Hello,

We build control units with through-hole connectors that can't go through a solder wave. Hand soldering is slow and uneven, so we want a desktop soldering robot, with iron and wire feed, for our plants and resellers. We expect to take 200 a year.

It needs 300 mm of travel front to back, 320 mm across and 100 mm vertically, and a head that turns 360° either way. Speeds are 800 mm/s in the plane, 320 mm/s vertically and 800°/s in rotation. It should return to a joint within 0.05 mm. The work weighs up to 11 kg on top of a fixture plate, which you supply with adjustable clamping; our plates bolt down with four M5 screws on a 150 mm square. Our tools, up to 6 kg, clamp on a 16 mm shaft.

Boards are up to 250 mm wide and 150 mm deep, and every spot on them must be reachable. The iron's lean must be adjustable from nearly upright to at least 20°, with its point staying in place. It works at up to 400 °C and must be cleaned without an operator. Solder is 0.9 mm flux-cored wire on reels 58 mm across, 32 mm wide, with a 19 mm bore.

Each place has a 100 V outlet with a C13 cord (450 W at most), air at 5 bar, and an extractor with a 40 mm hose and a 28 mm branch. The line computer uses RS-232.

With all movements, but without hoses and hand controls, it must stay within 750 mm wide, 850 mm deep and 950 mm high. Two people must be able to lift it: 60 kg complete. An operator needs a stop button at hand both when teaching and in production, and nothing may drop when it is pressed.

As we understand it, you have general machining, sheet metal, welding, printing and coating in house, and suppliers for castings, mouldings, extrusions, springs, rubber, gears and electronics.

Regards,
Production Engineering

## Design

**1. What the axes must carry**

- Front to back: 11 kg of work, plus the plate, its equipment and the table, comes to about 20 kg at 800 mm/s.
- Vertical: a 6 kg tool with shaft and slider is about 7 kg, or 70 N.
- Across: lift, feeder and tool are an estimated 16 kg.

**2. The table moves under a fixed bridge**

A moving bridge would carry beam, columns, lift and tool, an estimated 25 kg or more, and need a drive at each foot. A two-arm robot would have to reach about 480 mm. There, one 0.72° step of a motor is 6 mm, against 0.12 mm on the belt chosen below, so each arm would need a reducer of about 50:1 to match it. The moving table costs bench depth: plate and cleaners sweep 770 mm, which the brief allows.

The columns stand 490 mm apart. The 420 mm plate passes between them with 35 mm to spare on each side. That gap can crush a hand, so the movements need a guard with an interlocked door. This is missed: the model that follows has no guard, and the robot can't be released without it. Still to be worked out are its frame, door and closed roof, in the room and weight left for them, and an interlock that lets only slow travel through while the door is open. For teaching, the control keeps to 50 mm/s, and moves only while a key on the pendant is held.

**3. One belt drive for both level axes**

A screw of 10 mm lead would turn at 4800 rpm for 800 mm/s, too fast for a stepper. A 20-tooth pulley of 3 mm pitch moves 60 mm a turn and needs 800 rpm.

- Peak force is 1.66 N m / 9.55 mm = 174 N. At top speed 0.67 N m leaves 70 N.
- The table gains 70/20 = 3.5 m/s² and reaches 800 mm/s in 0.64/(2 × 3.5) = 91 mm, under half its stroke. The carriage is lighter.
- Each axis has two size 15 rails, 464 mm long. Four blocks at 80 mm pitch, 42 mm long, need 442 mm for the longer stroke.
- A 6 kg tool hangs 167 mm ahead of the bridge's rail seats: 9.8 N m, or 82 N on each block from the tool alone. Such blocks carry kilonewtons.
- Urethane buffers take the table's ½ × 20 × 0.8² = 6.4 J.

Fixed strips cover both drives against solder. The table's legs straddle the lower one with 2 mm each side.

**4. Lift by screw, turn by spline**

A belt at 60 mm a turn would give the 0.5 N m lift motor only 52 N, less than the 70 N load. A ball screw of 10 mm lead gives about 280 N peak, and 125 N at 320 mm/s. The 0.3 N m power-off brake holds 2π × 0.3/0.01 = 188 N, which keeps the tool up as long as the belt between motor and screw holds. Should it tear, the tool falls, so the brake must sit on the screw itself. This is missed: in the model that follows it sits on the motor, and the robot can't be released like that. Still to be worked out are the brake's seat above the screw's pulley, a longer end for the screw, and the room under the lift cover.

The R motor could ride on the lift, but would add its weight and moving cables. Instead, a 16 mm ball spline shaft slides through a turning nut, and the motor stays on the carriage. A 20:100 belt gives 1.5 N m peak and 1 N m at speed. For 6 kg at 60 mm radius (0.022 kg m²), that is 46 rad/s², or 0.3 s to 800°/s.

**5. An iron that yields and keeps its point**

The iron rides on its own size 9 rail under a light spring, so a board that stands high lifts it. An air cylinder raises it 10 mm between joints.

Its bracket has reamed hole pairs at six angles, from 2° to 27°, on arcs centred on the point. A dowel and a diamond pin 43 mm apart fix each angle. The point therefore stays on the turning axis, to about 0.2 mm.

The heater is a bought 200 W unit. A comparator with a thermocouple of its own opens a separate relay at 460 °C, or if that thermocouple breaks. If it shared the control's and that read low, nothing would stop the heater.

**6. Solder fed from the carriage**

A feeder on the frame would push wire through a tube that follows every stroke. On the carriage, the tube is about 0.6 m long. A 12.6 mm blade with 30 teeth drives the wire and pierces its flux core every 1.3 mm. The motor gives 0.09 N m / 6.3 mm = 14 N. A sprung collar trips a switch when the tube blocks.

**7. Cleaners at the back of the plate**

Two wire brushes and an air jet stand behind the work, where the table brings them under the iron. The raised point clears the air box by 16 mm. Over the box, the control lets the lift down by 40 mm at most: 36 mm are enough for cleaning, and 48 mm down the iron's sleeve would graze the lid. That is at a lean of 12°; at 27° it would graze about 31 mm down, so for leans above 12° the table cleans 10 mm behind its front end, where the slot leaves room for the full 40 mm.

The point covers the plate from 190 mm behind its middle to 110 mm ahead. With the stop bar in the second pocket from the middle, a 150 mm deep board lies from 107 mm ahead to 43 mm behind, all within reach.

**8. Electronics, cables and hoses**

Supplies, safety relay and axis drivers fill the base under the table. Iron and feeder controls hang on the left column, within the operator's reach through the guard's door. Mains stays in the base. Leads climb inside the left column, or inside the controls' case on it, then run through the beam and cross to the carriage in a cable chain. A bundle to the head loops back on itself, with length meant for one turn either way. The fume hose hangs from the carriage and passes under the beam.

Pendant and operation box each have a stop button. The axes brake first, within 0.3 s, then the control sets the lift's brake, and power goes after 0.5 s.

**9. Making it, at 200 a year**

- **Extruded 6063, sawn and milled:** beam, columns, X bed, cross member, pillar, Y saddle, table and feeder case. Beams alone use 111 m of profile a year. One column profile serves both sides, turned end for end. Rail seats and joint faces are milled, and dowels locate the main joints.
- **Milled 6061:** plates, saddle, slider, head pieces, fixture and clamps. Pockets have cutter radii.
- **Turned:** aluminium housings, C45 spindle, and stainless 303 where heat, flux or wear acts.
- **Laser-cut and bent sheet:** covers, panels, brackets and boxes, with clinch nuts where the sheet is too thin to tap. The lift cover is too deep a channel for the brake, so one side is welded on.
- **Printed PA12:** beam caps, brush housing and pendant shells, which need no mould at these numbers.
- **Bought:** motors, rails, screw, spline, bearings, belts, chain, heater, tip, blade, valves, supplies, switches and connectors.

**10. Assembly and service**

1. Put feet, cross member, pillar and electronics on the pan.
2. Clamp the X belt on the bench and fit it in the bed with the motor. Add rails and saddle.
3. Fit front and rear panels, columns, and the beam with its finished Y axis.
4. Fit covers and table.
5. Build lift and turning unit on the back plate and bolt it to the Y saddle.
6. Close the chain; fit hose, feeder, head and lift cover.
7. Hang the column controller, then add the fixture and hand units.

For a new tip, the needle swings aside and one sleeve unscrews. The brush tub lifts off its eased screws for emptying.

**11. Check against the brief**

| Target | Verdict |
|---|---|
| 300, 320 and 100 mm | Met: with their blocks they need 422 and 442 mm of the 464 mm rails, and 145 mm of the lift's 175 mm |
| ±360° | Met by the drive; bundle and solder tube to be tested through a full turn each way, past the fume hose, with the lift up and down |
| 800, 800 and 320 mm/s, 800°/s | Met by calculation, before friction; the loaded table's ramp to be tested |
| 11 kg work, 6 kg tool | Met by calculation: 20 kg puts 49 N on each of the table's four blocks, and the lift has 125 N at full speed for its 70 N |
| Return within 0.05 mm | To be tested: a full step is 60/500 = 0.12 mm, more than twice the target, so the drivers divide it by ten |
| Adjustable clamping | Met: four clamp blocks slide along slots 122 and 148 mm long, and the stop bar has four pockets |
| 250 × 150 mm board | Met by the travel, with 3 mm to spare at the front edge; to be tested: joints close beside a clamp, which stands 18 mm high |
| Lean from nearly upright to 20° or more | Met, 2° to 27° |
| Point stays in place | Met to about 0.2 mm: pin play gives 0.07 mm and the hole positions up to 0.12 mm, so the point is checked after each change of lean |
| 400 °C | To be tested; the heater is held to 100 W or less while the axes run |
| Unattended cleaning | To be tested |
| Wire, reel, plate screws, shaft, RS-232, mains cord, air | Met: 0.9 mm wire, 58 × 32 mm reel on an 18.7 mm spindle, M5 on a 150 mm square, 16 mm shaft, D-sub 9 ports, C14 inlet, valves for 7 bar. The two dowels that locate our plate stand in it and not in the table, where the customer's own plates would need holes for them |
| Extractor connections | Sizes met, fume capture not; to be tested: fume capture in the closed guard, and the branch, which has only 40 mm to turn between the air box's spigot and the left column. That allows a bend radius of 40 − 14 = 26 mm at most; if the hose kinks there, the spigot must get an elbow |
| 450 W | To be tested with all axes at full speed. The supplies can deliver 350 + 75 = 425 W, which at 85% efficiency draws 500 W, so the control holds them to 0.85 × 450 = 382 W: of the 382 − 75 = 307 W at 48 V, the heater gets only what the axes leave |
| 750 × 850 × 950 mm | Met without the guard, at about 665 × 770 × 847; the guard must fit into the 85 × 80 × 103 mm left |
| 60 kg | Budget 45.3 kg; the pieces add up to an estimated 50 kg without the guard, which leaves about 10 kg for it. At the full 750 × 850 × 950 mm its walls and roof are 3.7 m², or 9 kg in 2 mm polycarbonate before any frame, so 60 kg isn't assured; to be weighed with it |
| Two stops, no drop | Two stops: met. No drop: missed should the lift's belt tear, until the brake sits on the screw. With the belt whole, the control sets the brake once the axes stand, and the motor holds for another 0.5 − 0.3 = 0.2 s while it grips. To be tested: stopping time, and how far the lift sinks before its brake grips, above all if the mains fail |
| 200 a year | Met by the processes chosen; not costed |

Trade-offs we accept, except the fume hose's, which must change, and the solder tube's, which stays open:

- With the stop bar in the two front pockets, a board's first 31 or 65 mm are out of reach.
- Table, carriage and lift run open loop, so lost steps show only at the next homing. The loaded table has an estimated 28 times its rotor's inertia, which makes its ramp the first to test.
- The solder tube's free loop hangs about 28 mm below the iron's point when the lift is up. Whether it stays off the board when the lift is down is to be tested; if it touches, the head needs a holder that carries the tube higher.
- The hose mouth is about 150 mm behind the point, and up to 112 mm above it when the lift is down. There it draws at under 1% of its own air speed, too little to catch flux fume. A 40 mm hose can't wind round the turning head, so the guard must be closed on all sides and on top, and hold the fume until the hose has drawn it off.
- The heater has no thermal fuse. Behind the control stands only the cut-out with its own thermocouple.

design.py (build123d, millimetres) builds the pieces and their assembly, and ends with product, the parts list, where each made piece names the folder of its shop programs. Its other words: bodies: what moves as one, the first standing still; joins: how the copies of a body hold; joints: a tree, each at 0 in the pose drawn; stops: copies that meet at the end of a range; loops: pins that close a linkage; couples: gears, screws, belts and cables; followers: pushed along until they touch; springs: their two ends; cables: drawn only; order: each copy with the way it comes from, and how far; show: about six seconds of the product at work; beside: lies by the product; carries: the load of its use; yearly: how many are made in a year; spec: the ratings, loads, sizes and flows of such a product; drives: what moves each axis; tools: tool points with their payload; tolerances: datums, sizes and fits that matter, by piece. Part 1 of 6:

FILE: design.py
"""Four-axis desktop soldering robot: moving table, bridge with carriage, lift and turning head, with its feeder, cleaners and hand units."""

import math

from build123d import *


CUT = Mode.SUBTRACT
UP, DOWN, RIGHT, LEFT, REAR, FRONT = (0, 0, 1), (0, 0, -1), (1, 0, 0), (-1, 0, 0), (0, 1, 0), (0, -1, 0)
SIDES = (-1, 1)
ORIGIN = Location()
LEAD_IN = 0.5  # chamfer of seats and shaft ends
EDGE_BREAK = 0.2  # brushed off the cut edges of pieces that are too long to tumble
TIGHT = 0.02  # how much smaller a seat is than the ring that is pressed into it
GAUGE_20, GAUGE_18, GAUGE_16, GAUGE_14, GAUGE_11, PLATE = 0.91, 1.21, 1.52, 1.9, 3.04, 4.76
PLATE_BEND = 1.5 * PLATE  # inside radius

# Metric screws: pitch, clearance hole, counterbore, cap head, its key
THREADS = {1.6: (0.35, 1.8, 3.4, 3, 1.5), 2: (0.4, 2.4, 4.4, 3.8, 1.5), 2.5: (0.45, 2.9, 5.2, 4.5, 2), 3: (0.5, 3.4, 6.2, 5.5, 2.5),
           4: (0.7, 4.5, 7.8, 7, 3), 5: (0.8, 5.5, 9.5, 8.5, 4), 6: (1, 6.6, 11, 10, 5), 8: (1.25, 9, 14, 13, 6), 2.9: (1.3, 3.4, 6.2, 5.5, 0)}
CAP, BUTTON, GRUB, TAPPING, THUMB = "ISO4762", "ISO7380", "ISO4026", "TAPPING", "knurled thumb screw"
PILOT = 2.3  # core hole of a 2.9 tapping screw
CLINCH_NUTS, CLINCH_SHANK, INSERT = {3: (4.2, 6.3, 1.5), 4: (5.4, 7.9, 2)}, 0.9, (4, 6)  # nuts: hole, body, its height; M3 insert: hole, length
DOWEL_D, DOWEL_LENGTH = 4, 12  # ISO 2338
DOWEL_SEAT, DOWEL_HOLE = DOWEL_D - TIGHT, DOWEL_D + TIGHT  # reamed: tight in one piece, sliding in the other
FUNNEL_SLOPE = math.tan(math.radians(30))  # of the 60 degree funnels that lead the solder wire


# ---------------------------------------------------------------- features

def spot(x, y, z, axis=UP, across=None):
    """A place whose z runs along axis, and whose x along across."""
    return Location(Plane((x, y, z), x_dir=across, z_dir=axis))


def polar(radius, degrees):
    return radius * math.cos(math.radians(degrees)), radius * math.sin(math.radians(degrees))


def square(pitch):
    return [(a * pitch / 2, b * pitch / 2) for a in SIDES for b in SIDES]


def around(middle, width):
    return middle - width / 2, middle + width / 2


def slab(x, y, z, mode=Mode.ADD):
    """A block between two values on each axis; a single value is a width about the middle."""
    spans = [sorted(s) if isinstance(s, tuple) else (-s / 2, s / 2) for s in (x, y, z)]
    with Locations(tuple(s[0] for s in spans)):
        Box(*(s[1] - s[0] for s in spans), align=Align.MIN, mode=mode)


def rod(d, z0, z1, places=(ORIGIN,), mode=Mode.ADD):
    """A cylinder along the z of each place."""
    with Locations(*[p * Pos(0, 0, (z0 + z1) / 2) for p in places]):
        Cylinder(d / 2, abs(z1 - z0), mode=mode)


def outline(points, plane=Plane.XY):
    """A sketch through (x, y) corners; a third number rounds that corner."""
    with BuildSketch() as sketch:
        with BuildLine():
            Polyline(*[p[:2] for p in points], close=True)
        make_face()
        for p in points:
            if len(p) > 2:
                fillet(sketch.vertices().sort_by_distance((p[0], p[1], 0))[0], p[2])
    return plane * sketch.sketch


def panel(x, y, radius, plane=Plane.XY):
    """A sketch of a rectangle with round corners, sized like a slab."""
    (x0, x1), (y0, y1) = [sorted(s) if isinstance(s, tuple) else (-s / 2, s / 2) for s in (x, y)]
    with BuildSketch() as sketch:
        with Locations(((x0 + x1) / 2, (y0 + y1) / 2)):
            RectangleRounded(x1 - x0, y1 - y0, radius)
    return plane * sketch.sketch


def add_stock(x, y):
    """A raised land on an extruded section, between two values on each axis."""
    with Locations((min(x), min(y))):
        Rectangle(abs(x[1] - x[0]), abs(y[1] - y[0]), align=Align.MIN)


def slots(middles, length, width, plane=Plane.XY, angle=0):
    """A sketch of slots with round ends."""
    with BuildSketch() as sketch:
        with Locations(*middles):
            SlotOverall(length, width, rotation=angle)
    return plane * sketch.sketch


def hexagon(flats, plane=Plane.XY):
    with BuildSketch() as sketch:
        RegularPolygon(flats / 2, 6, major_radius=False)
    return plane * sketch.sketch


def at_x(x):
    """The plane across x, drawn in (y, z)."""
    return Plane.YZ.offset(x)


def at_y(y):
    """The plane across y, drawn in (x, z)."""
    return Plane.XZ.offset(-y)


def at_z(z):
    return Plane.XY.offset(z)


def turned(profile, mode=Mode.ADD):
    """Revolves a profile of (diameter, z) about z."""
    revolve(outline([(p[0] / 2, *p[1:]) for p in profile], Plane.XZ), Axis.Z, mode=mode)


def seat(d, depth, places=(ORIGIN,)):
    """A bore with a lead-in, down from each place."""
    rod(d, -depth, 0, places, CUT)
    with Locations(*[p * Pos(0, 0, -LEAD_IN / 2) for p in places]):
        Cone(d / 2, d / 2 + LEAD_IN, LEAD_IN, mode=CUT)


def funnel(mouth, bore, z, way=-1):
    """Two corners of a turned profile: the mouth of a funnel at z, and its throat that way from it."""
    return (mouth, z), (bore, z + way * (mouth - bore) / 2 / FUNNEL_SLOPE)


def tapped(d, depth, places, pitch=None):
    """A blind thread down from each place, with its core hole three pitches deeper."""
    pitch = pitch or THREADS[d][0]
    core, point = d - pitch, (d - pitch) / 2 * math.tan(math.radians(20))
    rod(d, -depth, 0, places, CUT)
    rod(core, -depth - 3 * pitch, -depth, places, CUT)
    with Locations(*[p * Pos(0, 0, -depth - 3 * pitch - point / 2) for p in places]):
        Cone(0, core / 2, point, mode=CUT)


def folded(line, t, r, plane):
    """The section of a bent sheet: line runs along the middle of the metal, r is the inside radius."""
    points = [Vector(*p) for p in line]
    ways = [(b - a).normalized() for a, b in zip(points, points[1:])]
    edges, ends = [], []
    for side in SIDES:
        out = [Vector(-w.Y, w.X) * (side * t / 2) for w in ways]
        here = points[0] + out[0]
        for k, (a, b) in enumerate(zip(ways, ways[1:])):
            back = (r + t / 2) * math.tan(math.radians(a.get_angle(b)) / 2)
            start, end = points[k + 1] - a * back + out[k], points[k + 1] + b * back + out[k + 1]
            edges += [Edge.make_line(here, start), Edge.make_tangent_arc(start, a, end)]
            here = end
        edges.append(Edge.make_line(here, points[-1] + out[-1]))
        ends.append((points[0] + out[0], points[-1] + out[-1]))
    edges += [Edge.make_line(a, b) for a, b in zip(*ends)]
    return plane * Face(Wire.combine(edges)[0])


def break_edges(sheet, t, size, free=lambda middle: True):
    """Chamfers the free edges of a sheet's outline and cut-outs on both sides; size 0 leaves the blank as it is cut."""
    if size:
        cut_faces = [f for f in sheet.faces() if f.area < t * f.outer_wire().length / 2 and any(abs(e.length - t) < 0.001 for e in f.edges())]
        edges = [e for f in cut_faces for e in f.edges()]
        chamfer([e for e in edges if edges.count(e) == 1 and not e.is_closed and free(e @ 0.5)], size)


def tray(width, length, height, t, way=1):
    """An open box of sheet with its floor's outside on z = 0 and its walls toward way; the corners are relieved and left open by 0.3."""
    x, y, bend = width / 2, length / 2, 2 * t
    for half, run, plane, along in ((x, y - bend - t, at_y, REAR), (y, x - bend - t, at_x, RIGHT)):
        wall = half - t / 2
        extrude(folded([(-wall, way * height), (-wall, way * t / 2), (wall, way * t / 2), (wall, way * height)], t, t, plane(-run)), 2 * run, dir=along)
    slab(width - 2 * bend, length - 2 * bend, (0, way * t))
    for s in SIDES:
        slab(width - 2 * t - 0.6, (s * y, s * (y - t)), (way * (bend + t), way * height))
        slab((s * x, s * (x - t)), length - 2 * t - 0.6, (way * (bend + t), way * height))


def steps_along(names, places, travel):
    """One step of assembly for each way that the places point."""
    ways = {}
    for name, p in zip(names, places):
        ways.setdefault(tuple(round(v, 4) + 0 for v in Plane(p).z_dir), []).append(name)
    return [{"put": alike, "from": way, "travel": travel} for way, alike in ways.items()]


SCREW_SETS, CLINCH_SETS, DOWEL_SETS = [], [], []


class Screws:
    """Like screws in one joint. Each place is where a head bears, in the coordinates of each of the frames; grip is the length down to the thread.
    Metric screws on whatever travels or turns, and all set screws, go in with medium thread locker."""

    def __init__(self, name, kind, d, length, grip, places, frames=(ORIGIN,)):
        self.name, self.kind, self.d, self.length, self.grip, self.places, self.frames = name, kind, d, length, grip, places, frames
        SCREW_SETS.append(self)

    def seen_from(self, frame):
        return self.places if frame is None else [frame.inverse() * self.frames[-1] * p for p in self.places]

    def clear(self, sink=0, frame=None):
        """Clearance holes through the grip, and counterbores of that depth."""
        rod(THREADS[self.d][1], -self.grip, 0, self.seen_from(frame), CUT)
        if sink:
            rod(THREADS[self.d][2], 0, sink, self.seen_from(frame), CUT)

    def tap(self, through=0, frame=None):
        """The threads: through that thickness, or blind and the tap's lead deeper than the tip."""
        mouths = [p * Pos(0, 0, -self.grip) for p in self.seen_from(frame)]
        if self.kind == TAPPING:
            rod(PILOT, -(through or self.length - self.grip + 1.5), 0, mouths, CUT)
        elif through:
            rod(self.d, -through, 0, mouths, CUT)
        else:
            tapped(self.d, self.length - self.grip + max(1, round(1.6 * THREADS[self.d][0], 1)), mouths)

    def copies(self):
        screw = make_screw(self.kind, self.d, self.length)
        return [f * p * screw for f in self.frames for p in self.places]

    def names(self, k=0):
        return [f"{self.name}-{k * len(self.places) + i + 1}" for i in range(len(self.places))]

    def steps(self, k=0):
        return steps_along(self.names(k), [self.frames[k] * p for p in self.places], self.length + 2)

    def behind(self, wall=0, k=-1):
        """The places of their nuts, behind a wall of that thickness."""
        return [self.frames[k] * p * Pos(0, 0, -self.grip - wall) * Rot(180, 0, 0) for p in self.places]


class Clinch:
    """Self-clinching nuts in a sheet that is too thin to tap. Each place lies on the sheet, with z pointing out through the nut."""

    def __init__(self, sheet, d, t, places):
        first = sum(len(c.places) for c in CLINCH_SETS if c.d == d) + 1
        self.sheet, self.d, self.t, self.places, self.names = sheet, d, t, places, [f"M{d} clinch nut-{first + k}" for k in range(len(places))]
        CLINCH_SETS.append(self)

    def holes(self, frame=ORIGIN):
        rod(CLINCH_NUTS[self.d][0], -self.t, 0, [frame.inverse() * p for p in self.places], CUT)

    def steps(self):
        return steps_along(self.names, self.places, 3)


class Dowels:
    """Pins that locate a joint. Each place lies on the joint's face, with z pointing out of the piece that holds the pin; proud is how far it stands out."""

    def __init__(self, holders, places, proud=DOWEL_LENGTH / 2):
        first = sum(len(d.places) for d in DOWEL_SETS) + 1
        self.holders, self.places, self.proud, self.names = holders * (len(places) // len(holders)), places, proud, [f"Dowel-{first + k}" for k in range(len(places))]
        DOWEL_SETS.append(self)

    def seats(self, frame=ORIGIN, through=0):
        rod(DOWEL_SEAT, -(through or DOWEL_LENGTH - self.proud + 1), 0, [frame.inverse() * p for p in self.places], CUT)

    def holes(self, frame=ORIGIN, through=0):
        rod(DOWEL_HOLE, 0, through or self.proud + 1, [frame.inverse() * p for p in self.places], CUT)

    def steps(self):
        return steps_along(self.names, self.places, DOWEL_LENGTH)


# ---------------------------------------------------------------- sizes: belt axes
# X and Y are built alike. In an axis' own coordinates x runs along the travel and z = 0 is the seat of the rails.

X_TRAVEL, Y_TRAVEL, Z_TRAVEL, R_TRAVEL = 300, 320, 100, 360
SADDLE_AT = -150
X_MIDDLE, X_SEAT, Y_SEAT, Y_HEIGHT = -180, 130, 27, 555
X_AXIS, Y_AXIS = spot(0, X_MIDDLE, X_SEAT, UP, REAR), spot(0, Y_SEAT, Y_HEIGHT, FRONT, RIGHT)
AXES = (X_AXIS, Y_AXIS)
SADDLES = tuple(a * Pos(SADDLE_AT, 0, 0) for a in AXES)

# Miniature profile rails: width, height, waist, hole pitch, counterbore depth, height over the block, gap, block width, length, hole pitch along, across, thread depth
RAIL_15, RAIL_12, RAIL_9 = (15, 10, 12.6, 40, 4.5, 16, 4, 32, 42.1, 20, 25, 4), (12, 8, 10, 25, 4.5, 13, 3, 27, 45.4, 20, 20, 3.5), (9, 6.5, 7.4, 20, 3.5, 10, 2, 20, 28.9, 10, 15, 3)
RAIL_LENGTH, RAIL_OFFSET, BLOCK_OFFSET, PAD_WIDTH = 464, 30, 40, 16
RAIL_SHOULDER = (3, 2)  # width and height of the edge that the first rail is pushed against; the second is tightened as the saddle is run along
WEB = (-10, -5)
SADDLE_Z, SADDLE_LENGTH, SADDLE_WAIST, SADDLE_NOTCH = (16, 24), 124, 42, 25.2
STRIP_Z, X_STRIP_WIDTH, Y_STRIP_WIDTH = 25.5, 140, 68
X_END, Y_END, END_BLOCK = 233, 243, 13  # inner faces and thickness of the end blocks
ENDS = tuple(a * Rot(0, 0, turn) * Pos(end, 0, 0) for a, end in zip(AXES, (X_END, Y_END)) for turn in (180, 0))

# Five-phase steppers: frame, length, hole square, pilot, shaft, shaft length
MOTOR_60, MOTOR_42, LIFT_MOTOR, MOTOR_28 = (60, 87, 50, 36, 8, 24), (42, 47, 31, 22, 5, 24), (42, 60, 31, 22, 5, 24), (28, 51, 23, 22, 5, 20)
MOTOR_FLANGE, MOTOR_PILOT, SHAFT_FLAT, BRAKE_LENGTH, BRAKE_DISC = 5, 1.5, 0.5, 30, (30, -12, -8)
ENCODER_SIZE = (36, 16)  # it counts the R motor's turns, even without power, and so tells on which side of home the head stands

# Round-tooth belts: pitch, pitch line over the land, back over the pitch line, tooth height, tooth width
HTD_3M, GT_2 = (3, 0.38, 0.85, 1.17, 1.8), (2, 0.25, 0.38, 0.75, 1.2)
AXIS_TEETH, AXIS_BELT_WIDTH, AXIS_BELT_Z, PULLEY_SPAN = 20, 15, 8, 405
PULLEY_FLANGE, PULLEY_PLAY, PULLEY_HUB = 1, 1.4, 7
AXIS_PITCH_R = AXIS_TEETH * HTD_3M[0] / (2 * math.pi)
PULLEY_HALF = (AXIS_BELT_WIDTH + PULLEY_PLAY) / 2 + PULLEY_FLANGE
AXIS_MOTOR, IDLER = Pos(-PULLEY_SPAN / 2, 0, WEB[0]), Pos(PULLEY_SPAN / 2, 0, 0)
SHIM, FORK_TOP, FORK_WIDTH, FORK_BODY, FORK_EARS, FORK_EAR_TOP = 0.5, 21, 10, (13.5, 26), 26, -2
IDLER_PIN, IDLER_PIN_LENGTH = 5, 30  # shut in between the web and the cover strip
JAW_LENGTH, JAW_THICK, BELT_SQUEEZE, GRIP_Y = 42, 3.5, 0.13, (-4, AXIS_PITCH_R - HTD_3M[1])
JAW_Y, BELT_Z, GRIP_Z = AXIS_PITCH_R + HTD_3M[2] - BELT_SQUEEZE, around(AXIS_BELT_Z, AXIS_BELT_WIDTH), (WEB[1] + 0.6, SADDLE_Z[0])
GRIP_FLOOR = GRIP_Y[1] - HTD_3M[3] - 0.1  # of the slots, and of the step that the jaw's heel stands on
SWITCH_HOLES, SWITCH_BASE, SWITCH_HIGH, SWITCH_THICK, SWITCH_GAP = 14, 2.5, 11, 6, 3.4
FLAG_Z, FLAG_HIGH, FLAG_REACH, FLAG_WAY = 21, 6, 19, (10, 4)  # the flag runs on through its switch, into a slot of the end block
BUFFER_AT, BUFFER_D, BUFFER_LENGTH = (17.6, 20), 10, 20  # a pair stands 1 past the travel, and stops the loaded table (6.4 J) in 7.4 of the 9 that are free
BUFFERS = [spot(0, s * BUFFER_AT[0], BUFFER_AT[1], LEFT) for s in SIDES]  # on an end block


def rail_holes(size, length):
    count = int((length - 10) // size[3]) + 1
    return [(k - (count - 1) / 2) * size[3] for k in range(count)]


def block_holes(size):
    return [(a * size[9] / 2, b * size[10] / 2) for a in SIDES for b in SIDES]


BLOCKS = [Pos(a * BLOCK_OFFSET, b * RAIL_OFFSET, 0) for a in SIDES for b in SIDES]
AXIS_SWITCH = spot(0, 0, FLAG_Z, LEFT, FRONT)  # on an end block
RAIL_SCREWS = Screws("Rail screw", CAP, 3, 12, 5.5, [spot(x, s * RAIL_OFFSET, 5.5) for s in SIDES for x in rail_holes(RAIL_15, RAIL_LENGTH)], AXES)
AXIS_MOTOR_SCREWS = Screws("Axis motor screw", CAP, 4, 12, MOTOR_FLANGE, [AXIS_MOTOR * spot(x, y, -MOTOR_FLANGE, DOWN) for x, y in square(MOTOR_60[2])], AXES)
FORK_SCREWS = Screws("Fork screw", CAP, 3, 8, FORK_EAR_TOP - WEB[1], [IDLER * spot(sum(FORK_BODY) / 2, s * 9, FORK_EAR_TOP) for s in SIDES], AXES)
X_TENSION_SCREW = Screws("X tension screw", CAP, 4, 30, END_BLOCK, [spot(END_BLOCK, 0, AXIS_BELT_Z, RIGHT)], ENDS[1:2])
Y_TENSION_SCREW = Screws("Y tension screw", CAP, 4, 40, END_BLOCK, [spot(END_BLOCK, 0, AXIS_BELT_Z, RIGHT)], ENDS[3:])
BLOCK_SCREWS = Screws("Block screw", CAP, 3, 8, 4.5, [b * spot(x, y, SADDLE_Z[0] + 4.5) for b in BLOCKS for x, y in block_holes(RAIL_15)], SADDLES)
GRIP_SCREWS = Screws("Grip screw", CAP, 4, 12, 3.8, [spot(s * 10, 2, SADDLE_Z[0] + 3.8) for s in SIDES], SADDLES)
JAW_SCREWS = Screws("Jaw screw", CAP, 2.5, 12, JAW_Y + JAW_THICK - GRIP_FLOOR, [spot(x, JAW_Y + JAW_THICK, BELT_Z[0] - 2.4, REAR) for x in (-18, -6, 6, 18)], SADDLES)
FLAG_SCREWS = Screws("Flag screw", BUTTON, 3, 6, GAUGE_20, [spot(-SADDLE_LENGTH / 2 - GAUGE_20, y, FLAG_Z, LEFT) for y in (-27, -35)], SADDLES)
AXIS_SWITCH_SCREWS = Screws("Axis switch screw", CAP, 2.5, 6, SWITCH_BASE, [spot(s * SWITCH_HOLES / 2, -8, SWITCH_BASE) for s in SIDES], [end * AXIS_SWITCH for end in ENDS[::2]])
END_SCREWS = Screws("End block screw", CAP, 4, 25, 17.5, [spot(END_BLOCK / 2, s * 28, 17.5) for s in SIDES], ENDS)
X_STRIP_SCREWS = Screws("X strip screw", BUTTON, 3, 8, GAUGE_14, [spot(8, s * 60, STRIP_Z + GAUGE_14) for s in SIDES], ENDS[:2])
Y_STRIP_SCREWS = Screws("Y strip screw", BUTTON, 3, 6, GAUGE_16, [spot(9.5, s * 18, STRIP_Z + GAUGE_16) for s in SIDES], ENDS[2:])

# ---------------------------------------------------------------- sizes: base and bridge

FOOT_D, FOOT_HIGH, FEET = 28, 12, [(s * 185, y) for s in SIDES for y in (-410, 30)]
BASE_HALF, BASE_TOP, BASE_FRONT, BASE_REAR, BASE_EDGE = 222, 134, -448, 60, 12
BROW_Y, BROW_Z, CHIN_Z = -428, 120, 80  # where the sloping front begins and ends
PAN_TOP, PAN_RIM = FOOT_HIGH + PLATE, 48
BASE_INNER, BED_Z = BASE_HALF - GAUGE_18, X_SEAT + WEB[0]
BED_HALF, BED_WALL, BED_RIM, BED_LEDGE = 68, 4, 15, 82
TIE_WIDTH, TIE_WALL, TIE_FLOOR, PILLAR_Y = 60, 6, 12, -330  # section of cross member and pillar
TIE_WINDOWS, TIE_WINDOW_Z = ((-198, -110), (90, 170)), (31, 104)
COLUMN_INNER, COLUMN_WIDTH, COLUMN_DEPTH, COLUMN_Z, COLUMN_WALL, COLUMN_SKIN, COLUMN_GROOVES = 245, 35, 80, (8, 498), 5, 4, (22, 62)
BRIDGE_HALF, BEAM_TOP, BEAM_HALF, CAP_RETURN, CAP_WALL = 280, 606, 277, 22, 1.6
BEAM_ROOF, BEAM_FLOOR, BEAM_BACK, BEAM_LIP, BEAM_OPENING, MOTOR_WINDOW = 4, 8, 3.5, 2.5, 82, 64
MOTOR_LID, MOTOR_POST = 92, 45  # the hood over the Y motor, behind the beam
MOTOR_POSTS = [spot(-PULLEY_SPAN / 2 + x, y, Y_SEAT - COLUMN_DEPTH, DOWN) for x, y in square(74)]
RISER_AT, RISER_Z = (-261, 48), 70  # the cable way through the left column
TABLE_SIZE, TABLE_TOP, TABLE_THICK, TABLE_LEG = 170, 196, 16, 13
Y_SADDLE_HALF, Y_NECK, Y_FOOT, Y_FOOT_Z = 46, (34.6, 39.4), 28, (28.5, 40)
FAN_AT, FAN_SIZE, FAN_THICK, INLET_AT, INLET_HOLE = (130, 68), 60, 25, (-165, 68), (47.5, 27.5)
INLET, C13_AT, C13_SIZE, C13_LENGTH = spot(INLET_AT[0], BASE_REAR + GAUGE_16, INLET_AT[1], REAR, RIGHT), -13.5, (17, 24, 14), 48
SOCKET_Z = 32
SOCKETS = [spot(x, BASE_FRONT, SOCKET_Z, FRONT) for x in (-70, -35)]  # pendant and operation box
SERIAL_PORTS, SERIAL_HOLE, SERIAL_PITCH = [spot(x, BASE_FRONT, SOCKET_Z, FRONT, RIGHT) for x in (50, 95)], (18.5, 10), 25  # RS-232, D-sub 9
REAR_SOCKET = spot(-122, BASE_REAR + GAUGE_16, 86, REAR)  # brush cleaner
SUPPLY_AT, SUPPLY_SIZE = Pos(-145, -290, PAN_TOP), (115, 215, 30)
LOGIC_AT, LOGIC_SIZE = Pos(150, -55, PAN_TOP), (97, 99, 30)
SAFETY_AT, SAFETY_SIZE, SAFETY_HOLES = Location((58, -68, PAN_TOP), (0, 0, 90)), (100, 75, 23), 108
FUSES_AT, FUSES_SIZE, FUSES_HOLES = Location((85, -250, PAN_TOP), (0, 0, -90)), (62, 30, 25), 70
DRIVER_SIZE, DRIVER_HOLES = (70, 45, 28), 80
FILTER_AT, FILTER_SIZE, FILTER_HOLES = Pos(-20, -70, PAN_TOP), (50, 45, 30), 60
CONTROL_BOARD_SIZE, BOARD_THICK, BOARD_POST, BOARD_RIM = (110, 140), 1.6, 8, 5
CONTROL_BOARD_AT = Pos(-145, -95, PAN_TOP + BOARD_POST)
CONTROL_PLUGS = {"supply": (-38, -60), "safety": (-12, -48), "pendant": (-17, -61), "box": (9, -61), "X home": (35, -61), "controller": (-32, 61), "Y home": (-18, 61),
                 "carriage": (2, 61), "brushes": (23, 61), "fan": (35, 61), "serial": (-48, 32), **{f"{axis} driver": (48, -44 + 17 * k) for k, axis in enumerate("XYZR")}}


def board_holes(size):
    return [(a * (size[0] / 2 - BOARD_RIM), b * (size[1] / 2 - BOARD_RIM)) for a in SIDES for b in SIDES]


FOOT_SCREWS = Screws("Foot screw", CAP, 4, 10, 5, [spot(x, y, FOOT_HIGH - 5, DOWN) for x, y in FEET])
PAN_SCREWS = Screws("Pan screw", CAP, 5, 16, PLATE, [spot(s * x, y0 + y, FOOT_HIGH, DOWN) for s in SIDES for x, y0 in ((130, 0), (40, PILLAR_Y)) for y in (14, 46)])
BED_SCREWS = Screws("Bed screw", CAP, 5, 16, WEB[1] - WEB[0], [spot(s * 52, y0 + y, X_SEAT + WEB[1]) for s in SIDES for y0 in (0, PILLAR_Y) for y in (14, 40)])
COVER_SIDE_SCREWS = Screws("Cover side screw", BUTTON, 4, 6, GAUGE_18, [spot(s * BASE_HALF, y, 36, (s, 0, 0)) for s in SIDES for y in (-400, -220, -40)])
COVER_TOP_SCREWS = Screws("Cover top screw", BUTTON, 3, 6, GAUGE_18, [spot(s * 76, y, BASE_TOP) for s in SIDES for y in (-410, -200, 10)])
FRONT_SCREWS = Screws("Front panel screw", BUTTON, 4, 6, GAUGE_18, [spot(x, BASE_FRONT + 13, FOOT_HIGH - GAUGE_18, DOWN) for x in (-140, 0, 140)])
REAR_SCREWS = Screws("Rear panel screw", BUTTON, 4, 8, GAUGE_16, [spot(x, BASE_REAR + GAUGE_16, z, REAR) for x in (-208, 0, 208) for z in (36, 100)])
FAN_SCREWS = Screws("Fan screw", BUTTON, 4, 35, GAUGE_16 + FAN_THICK, [spot(FAN_AT[0] + x, BASE_REAR + GAUGE_16, FAN_AT[1] + z, REAR) for x, z in square(50)])
INLET_SCREWS = Screws("Inlet screw", BUTTON, 3, 8, 3, [spot(INLET_AT[0], BASE_REAR + GAUGE_16 + 3, INLET_AT[1] + s * 20, REAR) for s in SIDES])
SERIAL_SCREWS = Screws("Serial screw", BUTTON, 3, 5, GAUGE_18, [p * Pos(s * SERIAL_PITCH / 2, 0, 0) for p in SERIAL_PORTS for s in SIDES])
SUPPLY_SCREWS = Screws("Supply screw", BUTTON, 4, 8, PLATE, [SUPPLY_AT * spot(a * 25, b * 75, -PLATE, DOWN) for a in SIDES for b in SIDES])
LOGIC_SCREWS = Screws("Logic supply screw", BUTTON, 3, 8, PLATE, [LOGIC_AT * spot(0, s * 27.5, -PLATE, DOWN) for s in SIDES])
MODULE_SCREWS = Screws("Module screw", BUTTON, 3, 6, 2, [at * spot(s * holes / 2, 0, 2) for at, holes in ((SAFETY_AT, SAFETY_HOLES), (FUSES_AT, FUSES_HOLES)) for s in SIDES])
FILTER_SCREWS = Screws("Filter screw", BUTTON, 3, 6, 2, [FILTER_AT * spot(s * FILTER_HOLES / 2, 0, 2) for s in SIDES])
COLUMN_SCREWS = Screws("Column screw", CAP, 6, 20, COLUMN_WALL, [spot(s * (COLUMN_INNER + COLUMN_WALL), y, z, (s, 0, 0)) for s in SIDES for y in (14, 46) for z in (PAN_TOP + TIE_FLOOR / 2, BED_Z - TIE_FLOOR / 2)])
BEAM_SCREWS = Screws("Beam screw", CAP, 8, 25, BEAM_FLOOR, [spot(s * 267, y, COLUMN_Z[1] + BEAM_FLOOR) for s in SIDES for y in (14, 66)])
CAP_SCREWS = Screws("Beam cap screw", BUTTON, 3, 10, BRIDGE_HALF - BEAM_HALF, [spot(s * BRIDGE_HALF, Y_SEAT - WEB[1], Y_HEIGHT + k * RAIL_OFFSET, (s, 0, 0)) for s in SIDES for k in SIDES])
LID_SCREWS = Screws("Motor lid screw", BUTTON, 3, 6, GAUGE_18, [p * Pos(0, 0, MOTOR_POST + GAUGE_18) for p in MOTOR_POSTS], AXES[1:])
TABLE_SCREWS = Screws("Table screw", CAP, 4, 40, 33, [spot(a * 45, b * (TABLE_SIZE - TABLE_LEG) / 2, SADDLE_Z[1] + 33) for a in SIDES for b in SIDES], SADDLES[:1])
BED_DOWELS = Dowels(["Cross member", "Bed pillar"], [spot(52, y0 + 27, BED_Z) for y0 in (0, PILLAR_Y)], WEB[1] - WEB[0])
COLUMN_DOWELS = Dowels(["Cross member"], [spot(s * COLUMN_INNER, TIE_WIDTH / 2, z, (s, 0, 0)) for s in SIDES for z in (PAN_TOP + TIE_FLOOR / 2, BED_Z - TIE_FLOOR / 2)], COLUMN_WALL)
BEAM_DOWELS = Dowels(["Left column", "Right column"], [spot(s * 272, 6, COLUMN_Z[1]) for s in SIDES])
TABLE_DOWELS = Dowels(["X saddle"], [SADDLES[0] * spot(0, s * (TABLE_SIZE - TABLE_LEG) / 2, SADDLE_Z[1]) for s in SIDES])
CARRIAGE_DOWELS = Dowels(["Y saddle"], [SADDLES[1] * spot(s * 25, -s * (Y_FOOT + Y_NECK[1]) / 2, Y_FOOT_Z[1]) for s in SIDES])

# ---------------------------------------------------------------- sizes: fixture and cleaners

FIXTURE_SIZE, FIXTURE_THICK, FIXTURE_CORNER = 420, 12, 1
FIXTURE = Pos(0, X_MIDDLE + SADDLE_AT, TABLE_TOP + FIXTURE_THICK)  # z = 0 is its top
SIDE_SLOT, REAR_SLOT, SLOT_WIDTH, NUT_TRACK = (130, 122), (47, 108, 148), 6.6, (10.4, 5.5)  # middles and lengths
POCKET_SIZE, POCKET_DEPTH, POCKET_FIRST, POCKET_PITCH, POCKET_HOLES = (112, 14), 3, -80, 34, 75
POCKETS = [POCKET_FIRST - k * POCKET_PITCH for k in range(4)]
STOP_BAR_SIZE = (110, 13.8, 10)
CLAMP_SIZE, CLAMP_SLOT, CLAMP_SINK = (25, 75, 18), (14, 52), 9.5
CLAMPS = [(-104, -2, 0), (157, -2, 0), (-REAR_SLOT[0], 96, 83), (REAR_SLOT[0], 96, 83)]  # x, y of the block, y of its screw
AIR_BOX, AIR_SIZE, AIR_LID, AIR_SLOT = Pos(-156, 202, 0), (60, 112, 73.5), 9, (24, 60, 22)  # the slot: width, length on top, depth in front
AIR_LOW_WALL = 46  # the lid reaches down over the right wall
AIR_SLOT_X, NOZZLE_SIZE, NOZZLE_Z, SPIGOT_AT, SPIGOT_SIZE = 8, (14, 10, 32), 30, (28, 47), (28, 19, 44, 3)
AIR_HOLES = [(-4, 26), (21, 26), (21, 9)]  # spare places for the nozzle
BRUSH_BOX, TUB_SIZE, TUB_CHEEK, BRUSH_HOUSING = Pos(9, 180, 0), (61, 37, 52), 12, (55, 48, 58)  # y = 0 is the housing's front
TUB = spot(0, -TUB_SIZE[1], TUB_SIZE[2] / 2 + 0.2, REAR, RIGHT)  # the middle of its front
BRUSH_D, BRUSH_Z, BRUSH_WALL, GEAR_MOTOR = 22, 32, 3, (16, 26, 3, 11, 11)  # motor: diameter, length, shaft, its length, hole pitch
BRUSHES = [spot(s * (BRUSH_D + 1) / 2, BRUSH_WALL, BRUSH_Z, FRONT, UP) for s in SIDES]
BRUSH_SOCKET = spot(BRUSH_HOUSING[0] / 2, 24, 14, RIGHT)
SPIGOT = spot(-AIR_SIZE[0] / 2, *SPIGOT_AT, LEFT, REAR)
NOZZLE = Pos(AIR_SLOT_X, -AIR_SIZE[1] / 2, NOZZLE_Z)
JET_Z = 26

FIXTURE_SCREWS = Screws("Fixture screw", CAP, 5, 16, 6.5, [spot(x, y, 6.5 - FIXTURE_THICK) for x, y in square(150)], [FIXTURE])
STOP_BAR_SCREWS = Screws("Stop bar screw", CAP, 3, 12, 6.8, [spot(s * POCKET_HOLES / 2, POCKETS[0], 6.8 - POCKET_DEPTH) for s in SIDES], [FIXTURE])
CLAMP_SCREWS = Screws("Clamp screw", CAP, 6, 20, 15, [spot(x, y, CLAMP_SIZE[2] - CLAMP_SINK) for x, _, y in CLAMPS], [FIXTURE])
AIR_BOX_SCREWS = Screws("Air box screw", BUTTON, 3, 8, GAUGE_16, [spot(0, y, GAUGE_16) for y in (-40, -5)], [FIXTURE * AIR_BOX])
AIR_LID_SCREWS = Screws("Air lid screw", BUTTON, 3, 5, GAUGE_16, [spot(s * (AIR_SIZE[0] / 2 + GAUGE_16), -40, z - 6, (s, 0, 0)) for s, z in zip(SIDES, (AIR_SIZE[2], AIR_LOW_WALL))], [FIXTURE * AIR_BOX])
NOZZLE_SCREWS = Screws("Nozzle screw", CAP, 3, 14, NOZZLE_SIZE[1], [spot(0, -NOZZLE_SIZE[1], z, FRONT) for z in (5, 14)], [FIXTURE * AIR_BOX * NOZZLE])
SPIGOT_SCREWS = Screws("Spigot screw", BUTTON, 3, 5, GAUGE_16, [spot(s * 18, 0, 0) for s in SIDES], [FIXTURE * AIR_BOX * SPIGOT])
BRUSH_BOX_SCREWS = Screws("Brush box screw", TAPPING, 2.9, 16, 8, [spot(s * 22, 10, -8, DOWN) for s in SIDES], [FIXTURE * BRUSH_BOX])
TUB_SCREWS = Screws("Tub screw", BUTTON, 3, 6, GAUGE_18, [spot(s * TUB_SIZE[0] / 2, 7, 15, (s, 0, 0)) for s in SIDES], [FIXTURE * BRUSH_BOX])
GEAR_MOTOR_SCREWS = Screws("Gear motor screw", CAP, 2, 8, BRUSH_WALL + GAUGE_20, [b * spot(s * GEAR_MOTOR[4] / 2, 0, BRUSH_WALL + GAUGE_20) for b in BRUSHES for s in SIDES], [FIXTURE * BRUSH_BOX])
FIXTURE_DOWELS = Dowels(["Fixture"], [FIXTURE * spot(0, s * 60, -FIXTURE_THICK, DOWN) for s in SIDES])  # the table stays flat for the customer's own plates

# ---------------------------------------------------------------- sizes: lift and turning unit
# The carriage's coordinates have the tool shaft on x = y = 0, and heights from the bench.

SHAFT_Y = -140
CARRIAGE = Pos(SADDLE_AT, SHAFT_Y, 0)
HOUSING_HALF, HOUSING_FRONT, HOUSING_Z, HOUSING_SKIRT = 65, -45, (552, 831), (100, 508)
HOUSING_INNER = HOUSING_HALF - GAUGE_18
HOUSING_SEAM = HOUSING_FRONT + 14  # too deep a channel for the brake: the left side is welded on and ground flush
BACK_Y = (Y_SEAT - Y_FOOT_Z[1] - SHAFT_Y - 10, Y_SEAT - Y_FOOT_Z[1] - SHAFT_Y)
BACK_Z, BOTTOM_Z, TOP_Z, TOP_HALF = (492, 828), (552, 562), (766, 784), 19
BEARING_685, BEARING_626, BEARING_608, BEARING_6001, BEARING_6808, BEARING_687 = (5, 11, 5), (6, 19, 6), (8, 22, 7), (12, 28, 8), (40, 52, 7), (7, 14, 5)
SHAFT_D, SHAFT_Z, SEAL = 16, (478, 771), (22, 4)
R_FLANGE, R_SPIGOT, R_BODY, R_BEARINGS = (74, 6), (58, 2), 60, (568, 586)
SPIGOT_RELIEF = 0.4  # under the R housing's spigot, so that only its flange bears
SPINDLE_Z, SPINDLE_FLANGE, SPINDLE_SHOULDER, SPINDLE_THREAD = (557, 606), 52, 43.5, 1.5
SPLINE_NUT = (31, 50, 51, 7, 40)  # body, length, flange, its thickness, bolt circle
R_TEETH, R_SPAN, R_ANGLE, SMALL_BELT_WIDTH = (100, 20), 58.4, 45, 6
SMALL_PULLEY_HALF = (SMALL_BELT_WIDTH + PULLEY_PLAY) / 2 + PULLEY_FLANGE
R_BELT_Z, SPLINE_FLANGE_Z = SPINDLE_Z[1] + SMALL_PULLEY_HALF, SPINDLE_Z[1] + 2 * SMALL_PULLEY_HALF
R_MOTOR_Z, R_BRACKET_X, R_BRACKET_Y = 627, (20.5, 63), (20, 75, 102)
R_MOTOR = spot(*polar(R_SPAN, R_ANGLE), R_MOTOR_Z, DOWN, RIGHT)
R_POST, R_FLAG_Z, R_FLAG_R = (15, (48, 58), 614), 599, (21, 41)
SCREW_Y, SCREW_D, SCREW_LEAD, SCREW_TOP = 66, 12, 10, 808
BALL_NUT = (24, 40, 40, 30, 10, 32)  # body, length, flange, its flats, its thickness, bolt circle
SLIDER_Z, SLIDER_X, SLIDER_PAD, Z_BLOCK_AT = (730, 760), (-26, 19), (95, 694), 712
SLIDER_NOSE, CUP_D, CUP_FLANGE, FLOAT = 23, 32, 3, 0.6
CUP_TOP = SLIDER_Z[1] + CUP_FLANGE  # bearing cup and ball nut have FLOAT of play in the slider, and are tightened where they settle at the bottom of the stroke
WAVE_608, WAVE_6001, WAVE_T = (17.8, 21.6, 1.2), (23, 27.6, 1.4), 0.3  # wave washers that preload the lift's bearing pairs: bore, outside, working height; their sheet
PAIR_SHIM, WAVE_SQUEEZE = 0.5, 0.2  # a shim between the inner rings keeps the outer rings apart; a washer's room is less than its working height
SCREW_POCKET, CUP_POCKET = (2 * ring[2] + PAIR_SHIM + wave[2] - WAVE_SQUEEZE for ring, wave in ((BEARING_608, WAVE_608), (BEARING_6001, WAVE_6001)))
SCREW_SHOULDER, SHAFT_SHOULDER = TOP_Z[1] - SCREW_POCKET, CUP_TOP - CUP_POCKET
SCREW_NUT_Z, SHAFT_NUT_Z = SCREW_SHOULDER + 2 * BEARING_608[2] + PAIR_SHIM, SHAFT_SHOULDER + 2 * BEARING_6001[2] + PAIR_SHIM
Z_BUFFER = (10, 5)
Z_RAIL_LENGTH, Z_RAIL_MIDDLE, Z_TEETH, Z_SPAN, Z_BELT_Z, Z_SWITCH_AT = 175, 667.5, 30, 42, 802, 752
Z_RAIL, Z_BLOCK = spot(0, BACK_Y[0], Z_RAIL_MIDDLE, FRONT, UP), spot(0, BACK_Y[0], Z_BLOCK_AT, FRONT, UP)
Z_MOTOR, SCREW_AXIS = Pos(Z_SPAN, SCREW_Y, TOP_Z[1]), Pos(0, SCREW_Y, 0)
Z_SWITCH, R_SWITCH = spot(SLIDER_X[0] - GAUGE_20 / 2, BACK_Y[0], Z_SWITCH_AT, FRONT, RIGHT), spot(0, R_POST[1][0], R_FLAG_Z, FRONT, UP)
ENTRY_AT, TIE_MOUNT_AT = (-42, 808), (13, 564)
HOSE_AT, HOSE_D, HOSE_ROOT, HOSE_PITCH, HOSE_BEND, HOSE_Z, HOSE_END, CLIP_Y, CLIP_WIDTH = (33, 150), 40, 35, 6, 34, (312, 468.5), 220, 202, 12

SWITCH_SCREWS = Screws("Switch screw", CAP, 2.5, 6, SWITCH_BASE, [spot(s * SWITCH_HOLES / 2, 0, SWITCH_BASE) for s in SIDES], [CARRIAGE * Z_SWITCH, CARRIAGE * R_SWITCH])
CARRIAGE_SCREWS = Screws("Carriage screw", CAP, 4, 16, 10, [spot(a * 45, BACK_Y[0], Y_HEIGHT + b * (Y_FOOT + Y_NECK[1]) / 2, FRONT) for a in SIDES for b in SIDES], [CARRIAGE])
BOTTOM_SCREWS = Screws("Bottom plate screw", CAP, 5, 20, 10, [spot(x, BACK_Y[1], sum(BOTTOM_Z) / 2, REAR) for x in (-50, -17, 17, 50)], [CARRIAGE])
TOP_SCREWS = Screws("Top plate screw", CAP, 5, 20, 10, [spot(s * 11, BACK_Y[1], sum(TOP_Z) / 2, REAR) for s in SIDES], [CARRIAGE])
Z_RAIL_SCREWS = Screws("Z rail screw", CAP, 3, 10, 3.5, [Z_RAIL * spot(x, 0, 3.5) for x in rail_holes(RAIL_12, Z_RAIL_LENGTH)], [CARRIAGE])
Z_BLOCK_SCREWS = Screws("Z block screw", CAP, 3, 12, 9, [Z_BLOCK * spot(x, y, RAIL_12[5] + 9) for x, y in block_holes(RAIL_12)], [CARRIAGE])
BALL_NUT_SCREWS = Screws("Ball nut screw", CAP, 4, 20, BALL_NUT[4], [SCREW_AXIS * spot(*polar(BALL_NUT[5] / 2, a), SLIDER_Z[0] - BALL_NUT[4], DOWN) for a in range(45, 360, 90)], [CARRIAGE])
BEARING_CAP_SCREWS = Screws("Bearing cap screw", CAP, 3, 12, GAUGE_14 + CUP_FLANGE, [spot(*polar(20, a), CUP_TOP + GAUGE_14) for a in (90, 210, 330)], [CARRIAGE])
Z_FLAG_SCREWS = Screws("Z flag screw", BUTTON, 3, 6, GAUGE_20, [spot(SLIDER_X[0] - GAUGE_20, y, Z_SWITCH_AT - 6, LEFT) for y in (88, 97)], [CARRIAGE])
Z_PLATE_SCREWS = Screws("Z plate screw", CAP, 4, 12, GAUGE_11, [spot(s * 13.5, y, TOP_Z[1] + GAUGE_11) for s in SIDES for y in (52, 90)], [CARRIAGE])
SMALL_MOTOR_SCREWS = Screws("Small motor screw", CAP, 3, 6, GAUGE_11, [spot(x, y, GAUGE_11) for x, y in square(MOTOR_42[2])], [CARRIAGE * Z_MOTOR, CARRIAGE * R_MOTOR])
R_HOUSING_SCREWS = Screws("R housing screw", CAP, 3, 12, R_FLANGE[1], [spot(*polar(33.5, a), BOTTOM_Z[1] + R_FLANGE[1]) for a in range(45, 360, 90)], [CARRIAGE])
SPLINE_SCREWS = Screws("Spline nut screw", CAP, 4, 22, 2 * SMALL_PULLEY_HALF + SPLINE_NUT[3], [spot(*polar(SPLINE_NUT[4] / 2, a), SPLINE_FLANGE_Z + SPLINE_NUT[3]) for a in range(45, 360, 90)], [CARRIAGE])
R_BRACKET_SCREWS = Screws("R bracket screw", CAP, 4, 10, GAUGE_11, [spot(x, 93, BOTTOM_Z[1] + GAUGE_11) for x in (29, 55)], [CARRIAGE])
R_POST_SCREWS = Screws("R post screw", CAP, 3, 16, 10, [spot(s * 4, sum(R_POST[1]) / 2, BOTTOM_Z[0], DOWN) for s in SIDES], [CARRIAGE])
HOUSING_SCREWS = Screws("Housing screw", BUTTON, 4, 8, GAUGE_18, [spot(s * HOUSING_HALF, sum(BACK_Y) / 2, z, (s, 0, 0)) for s in SIDES for z in (520, 676 if s > 0 else 600, 751)], [CARRIAGE])  # the left ones clear the feeder
HOSE_ARM_SCREWS = Screws("Hose arm screw", BUTTON, 4, 10, GAUGE_14, [spot(x, sum(BACK_Y) / 2, BACK_Z[0] - GAUGE_14, DOWN) for x in (24, 54)], [CARRIAGE])
CLIP_SCREW = Screws("Hose clip screw", BUTTON, 4, 8, 2.4, [spot(HOSE_AT[0] + 28, CLIP_Y, BACK_Z[0] - GAUGE_14 - 2.4, DOWN)], [CARRIAGE])
PLATE_DOWELS = Dowels(["Back plate"], [CARRIAGE * spot(x, BACK_Y[0], z, FRONT) for s in SIDES for x, z in ((s * 33.5, sum(BOTTOM_Z) / 2), (0, sum(TOP_Z) / 2 + s * 5))])
RAIL_DOWELS = Dowels(["Back plate"], [CARRIAGE * spot((RAIL_12[0] + DOWEL_D) / 2, BACK_Y[0], Z_RAIL_MIDDLE + s * 75, FRONT) for s in SIDES], 2.5)  # the Z rail is pushed against them

# ---------------------------------------------------------------- sizes: cable chain

LINK_PITCH, LINK_HIGH, LINK_WIDTH, LINK_BEND, CHAIN_Y, CHAIN_START, LYING_LINKS = 32, 38, 50, 33, 45, -120, 7
LINK_HEADINGS = [0] * LYING_LINKS + [22, 45, 72, 96, 122, 147, 158, 158, 160, 172, 175, 177, 180, 180, 180]
PINS = [(CHAIN_START, BEAM_TOP + LINK_HIGH / 2)]
for heading in LINK_HEADINGS:
    PINS.append(tuple(a + b for a, b in zip(PINS[-1], polar(LINK_PITCH, heading))))
LINKS = [Location((x, CHAIN_Y, z), (0, -heading, 0)) for (x, z), heading in zip(PINS, LINK_HEADINGS)]
CHAIN_HOLE, CHAIN_ARM_Z = (CHAIN_START - 22, 56.5), PINS[-1][1] + LINK_HIGH / 2

CHAIN_ARM_X = PINS[-1][0] + LINK_PITCH / 2 - SADDLE_AT
RELIEF_AT, RELIEF_WIDTH, RELIEF_Z, RELIEF_SLOT, RELIEF_SLOT_Y = 28, 8, (-8.5, -5.5), 4, 14  # the tie plate of an end bracket
CHAIN_SCREWS = Screws("Chain screw", BUTTON, 4, 8, 3, [spot(LINK_PITCH / 2, y, 3 - LINK_HIGH / 2) for y in (-3, 13)], [LINKS[0], LINKS[-1]])
CHAIN_ARM_SCREWS = Screws("Chain arm screw", CAP, 4, 10, GAUGE_11, [spot(CHAIN_ARM_X + s * 7, BACK_Y[1] + GAUGE_11, CHAIN_ARM_Z - 22, REAR) for s in SIDES], [CARRIAGE])

# ---------------------------------------------------------------- sizes: head
# The head's coordinates start at the tip, with z along the iron.

TIP_Z, IRON_TILT, IRON_LIFT = 300, 12, 10
TIP = CARRIAGE * Pos(0, 0, TIP_Z)
HEAD = TIP * Rot(-IRON_TILT, 0, 0)
ADAPTER_X, ADAPTER_DEPTH, ADAPTER_Z, SLIT = (-14, 10), 34, (SHAFT_Z[0], 506), 1.6
CABLE_PLATE, CABLE_PLATE_Y, CABLE_PLATE_Z, CABLE_LUG = 54, (-10, 18), (507, 514), (20, -17)
WING_DROP, WING_FLAT, WING_SLOPE, WING_LENGTH, WING_WIDTH = 18, 14, 27, 44, 26
WINGS = [CARRIAGE * Pos(0, sum(CABLE_PLATE_Y) / 2, CABLE_PLATE_Z[1]) * Rot(0, 0, turn) * Pos(CABLE_PLATE / 2, 0, 0) for turn in (0, 180)]
ARC_R, ARC_ANGLES, KNOB_AT, INDEX_AT, INDEX_PINS = (101, 156), (3, 41), (136, 7), (116, 9), ((107, 9), (150, 7))  # radii, and angles back from the iron, but the arc's from upright
INDEX_PROUD, DIAMOND_HEAD = 4.5, (3.99, 0.8, 2.6)  # the outer pin's head: over its two lands, their width, and its waist
INDEX_POSITION = 0.02  # the zone that the pins' holes lie in: in body and bracket they are reamed on the mill, in one set-up
IRON_TILTS = range(IRON_TILT - 10, IRON_TILT + 16, 5)
BODY_X, BODY_Y, BODY_Z, BODY_PAD, BODY_CAP = (-50, ADAPTER_X[1]), (12, 28), (101, 152), (-21, 6), (-12, 158)
IRON_RAIL_X, IRON_RAIL_LENGTH, IRON_RAIL_Z, IRON_BLOCK_Z = -3, 50, 126.5, 117
IRON_RAIL, IRON_BLOCK = (spot(IRON_RAIL_X, BODY_PAD[1], z, FRONT, UP) for z in (IRON_RAIL_Z, IRON_BLOCK_Z))
IRON_STOP = IRON_LIFT + 0.5  # pushed so far, the slider's top meets the body's cap
IRON_X, IRON_Y, IRON_TOP, IRON_FOOT_X, IRON_FOOT_Z, IRON_LUG = (-14, 8), (-11.5, BODY_PAD[1] - RAIL_9[5]), BODY_Z[1] - IRON_STOP, (-22.5, 21), (81, 88), ((-5, 4), -22)
IRON_SPRING, IRON_SPRING_Z = (4, 0.4, 16, 29), (127, 153)  # outside, wire, coils, free length
HEATER_BLOCK_X, HEATER_BLOCK_WIDTH, HEATER_BLOCK_Z = (-13, 21), 20, (67, 81)
HEATER_D, HEATER_NOSE, HEATER_TAPER, HEATER_BASE, HEATER_THREAD = 6.5, 2.5, (27.5, 41.5), 14, (60.5, 66.5)  # the tip sits on the taper; the base has an M14 x 1 thread
SPOUT, SPOUT_D, SPOUT_LENGTH = spot(0, 0, HEATER_BLOCK_Z[1] - 3, REAR), 5.6, 15  # the heater's lead leaves to the rear, clear of all that the slide closes on
TIP_SHANK, TIP_NOSE, TIP_SHOULDER, TIP_LENGTH, SLEEVE_D, SLEEVE_Z = 9.5, 7.5, 22, 42, 14, (18, 66)
SLEEVE_COLLAR, SLEEVE_BORE, SLEEVE_GUIDE, SLEEVE_THREAD = (17, 56), 12.4, 28, 6
AIR_SLIDE_X, AIR_SLIDE_Z, AIR_TABLE_X, AIR_TABLE_Z, AIR_PORTS = (-50, -29), (63, 152), (-28.8, -23), (66, 100), ((-44, 110), (-44, 70))
HEAD_SOCKET, SOCKET_WALL, SOCKET_WINDOW = spot(BODY_X[0], sum(BODY_Y) / 2, 131, LEFT), 3, (23, 22)
NEEDLE_ANGLE, NEEDLE_CLAMP_AT, NEEDLE_HOLDER, NEEDLE_Z, NEEDLE_PIVOT = 45, 38, (5, 22, 48), (5, 28), 7
TUBE_THREAD, TUBE_BORE, NEEDLE_THROAT = 15, 1.2, 3  # the feed tube, 3 x 1.2, screws into the needle holder
LINK_HEEL = (68, 72)
NEEDLE = Pos(0, 0, 1) * Rot(NEEDLE_ANGLE, 0, 0)
LINK_ENDS = [(-17, sum(IRON_FOOT_Z) / 2), tuple((NEEDLE * Pos(0, NEEDLE_PIVOT, NEEDLE_CLAMP_AT)).position)[1:]]

ADAPTER_SCREWS = Screws("Adapter screw", CAP, 4, 25, PLATE + ADAPTER_X[1] + SLIT / 2, [spot(ADAPTER_X[1] + PLATE, s * 12.5, z, RIGHT) for s in SIDES for z in (485, 499)], [CARRIAGE])
CABLE_PLATE_SCREW = Screws("Cable plate screw", CAP, 3, 20, (CABLE_LUG[0] + SLIT) / 2, [spot(CABLE_LUG[0] / 2, -13.5, sum(CABLE_PLATE_Z) / 2, RIGHT)], [CARRIAGE])
WING_SCREWS = Screws("Wing screw", BUTTON, 3, 8, GAUGE_16, [spot(GAUGE_16, s * 7, -3.5, RIGHT) for s in SIDES], WINGS)
ANGLE_KNOB = Screws("Angle knob", THUMB, 4, 12, PLATE, [spot(BODY_X[1] + PLATE, *polar(KNOB_AT[0], 90 - KNOB_AT[1]), RIGHT)], [HEAD])
INDEX_SCREW = Screws("Index screw", CAP, 3, 10, PLATE, [spot(BODY_X[1] + PLATE, *polar(INDEX_AT[0], 90 - INDEX_AT[1]), RIGHT)], [HEAD])
IRON_RAIL_SCREWS = Screws("Iron rail screw", CAP, 3, 8, 3, [IRON_RAIL * spot(x, 0, 3) for x in rail_holes(RAIL_9, IRON_RAIL_LENGTH)], [HEAD])
IRON_BLOCK_SCREWS = Screws("Iron block screw", CAP, 3, 10, 7.5, [IRON_BLOCK * spot(x, y, RAIL_9[5] + 7.5) for x, y in block_holes(RAIL_9)], [HEAD])
PRESSURE_SCREW = Screws("Pressure screw", GRUB, 5, 5, 0, [spot(IRON_RAIL_X, sum(IRON_Y) / 2, BODY_CAP[1])], [HEAD])
AIR_SLIDE_SCREWS = Screws("Air slide screw", CAP, 3, 30, 23, [spot(-34, BODY_Y[0] - 23, z, FRONT) for z in (113, 146)], [HEAD])
LIFT_PIN = Screws("Lift pin", CAP, 3, 5, 0, [spot(AIR_TABLE_X[1], 0, IRON_FOOT_Z[0] - THREADS[3][3] / 2, RIGHT)], [HEAD])
HEATER_BLOCK_SCREWS = Screws("Heater block screw", CAP, 3, 20, 14, [spot(x, 6, HEATER_BLOCK_Z[0], DOWN) for x in (-10, 17)], [HEAD])
HEATER_SCREW = Screws("Heater screw", CAP, 3, 16, 6.8 + SLIT / 2, [spot(12, -6.8, sum(HEATER_BLOCK_Z) / 2, FRONT)], [HEAD])
LINK_SCREWS = Screws("Needle link screw", CAP, 3, 10, GAUGE_11, [spot(IRON_LUG[0][0] - GAUGE_11, y, z, LEFT) for y, z in LINK_ENDS], [HEAD])
NEEDLE_SCREW = Screws("Needle screw", GRUB, 3, 4, 0, [spot(0, -NEEDLE_HOLDER[0] / 2 - 4, NEEDLE_CLAMP_AT, FRONT)], [HEAD * NEEDLE])
INDEX_PLACES = [Vector(BODY_X[1], *polar(radius, 90 - angle)) for radius, angle in INDEX_PINS]
INDEX_DOWEL = Dowels(["Head body"], [HEAD * spot(*INDEX_PLACES[0], RIGHT)], INDEX_PROUD)
DIAMOND_PIN = HEAD * spot(*INDEX_PLACES[1], RIGHT, INDEX_PLACES[0] - INDEX_PLACES[1])  # pressed in with its waist toward the round dowel: it sets the angle, and leaves their distance free

# ---------------------------------------------------------------- sizes: wire feeder
# The feeder's coordinates have x = z = 0 where the rollers pinch the wire, and y = 0 on the face of its case.

FEEDER_DEPTH, WIRE_D, WIRE_Y, WIRE_BORE = 117, 0.9, -12.5, 1.8
FEEDER = CARRIAGE * Pos(-124, BACK_Y[1] - FEEDER_DEPTH, 658)
CASE_X, CASE_Z, CASE_WALL, CASE_ROOF, CASE_FACE, CASE_CORNER = (-27, 41), (-26, 75), 3, 6, 5, 6
CASE_PORTS = [(x + a * CASE_CORNER, z + b * CASE_CORNER) for x, a in zip(CASE_X, (1, -1)) for z, b in zip(CASE_Z, (1, -1))]
FEED_X, FEED_Z, FEED_BACK, FEED_FRONT, FEED_BARS, WINDOW_THICK = (-25, 33), (-24, 49), -5, -25, ((16, 26), (-24, -14)), 3
ROLLER_D, ROLLER_KNOB, ECCENTRIC = 11.5, (15, 34, 46), 0.5  # knob: diameter, from and to, ahead of the motor
BAR_X = (FEED_X[0] + WINDOW_THICK, FEED_X[1] - WINDOW_THICK)
BLADE_D, BLADE_THICK, BLADE_BORE, BLADE_TEETH = 12.6, 0.3, 8, 30  # its points reach the middle of the wire, and open the flux core every 1.3
BLADE_Z, ROLLER_STUD, BLADE_FLAT = around(CASE_FACE - WIRE_Y, BLADE_THICK), (25, 33), 3.4  # ahead of the motor; the flat from the axis
GUIDE_ROLLER_D, WIRE_GROOVE = 17, (1, 0.4)  # the groove's width and depth
FEED_MOTOR = spot(-BLADE_D / 2, CASE_FACE, 0, FRONT, RIGHT)
PINCH = spot((GUIDE_ROLLER_D + WIRE_D) / 2 - WIRE_GROOVE[1], FEED_BACK, 0, FRONT, UP)
PINCH_STAND, PINCH_KNOB = FEED_BACK - WIRE_Y - BEARING_687[2] / 2, (12, 5.5)
PINCH_TOP = PINCH_STAND + BEARING_687[2] + PINCH_KNOB[1]
WIRE_LINE, GUIDE_THREAD, GUIDE_GAP, EXIT_Z = Pos(0, WIRE_Y, 0), 6, 8, -41
ENTRY_FUNNEL, EXIT_FUNNEL, STEM_FUNNEL, STEM_KEY = 5, 3.6, 2.6, (3, 2.5)  # mouths; flats and depth of the stem's hexagon socket
COLLAR_D, COLLAR_Z, COLLAR_CONE = (13, 16.5), (-62, EXIT_Z), (-53, -50)
JAM_TRAVEL, JAM_SPRING, STEM_Z = 3.5, (7, 0.5, 5, 15), (-56, -53)  # the collar trips before the roller stalls or the wire crumples
JAM_SPRING_Z = (STEM_Z[1], EXIT_Z - 3)
COLLAR_BORE, COLLAR_PLAY = 9, 0.1  # the collar slides on the stem's head as well as on its shank
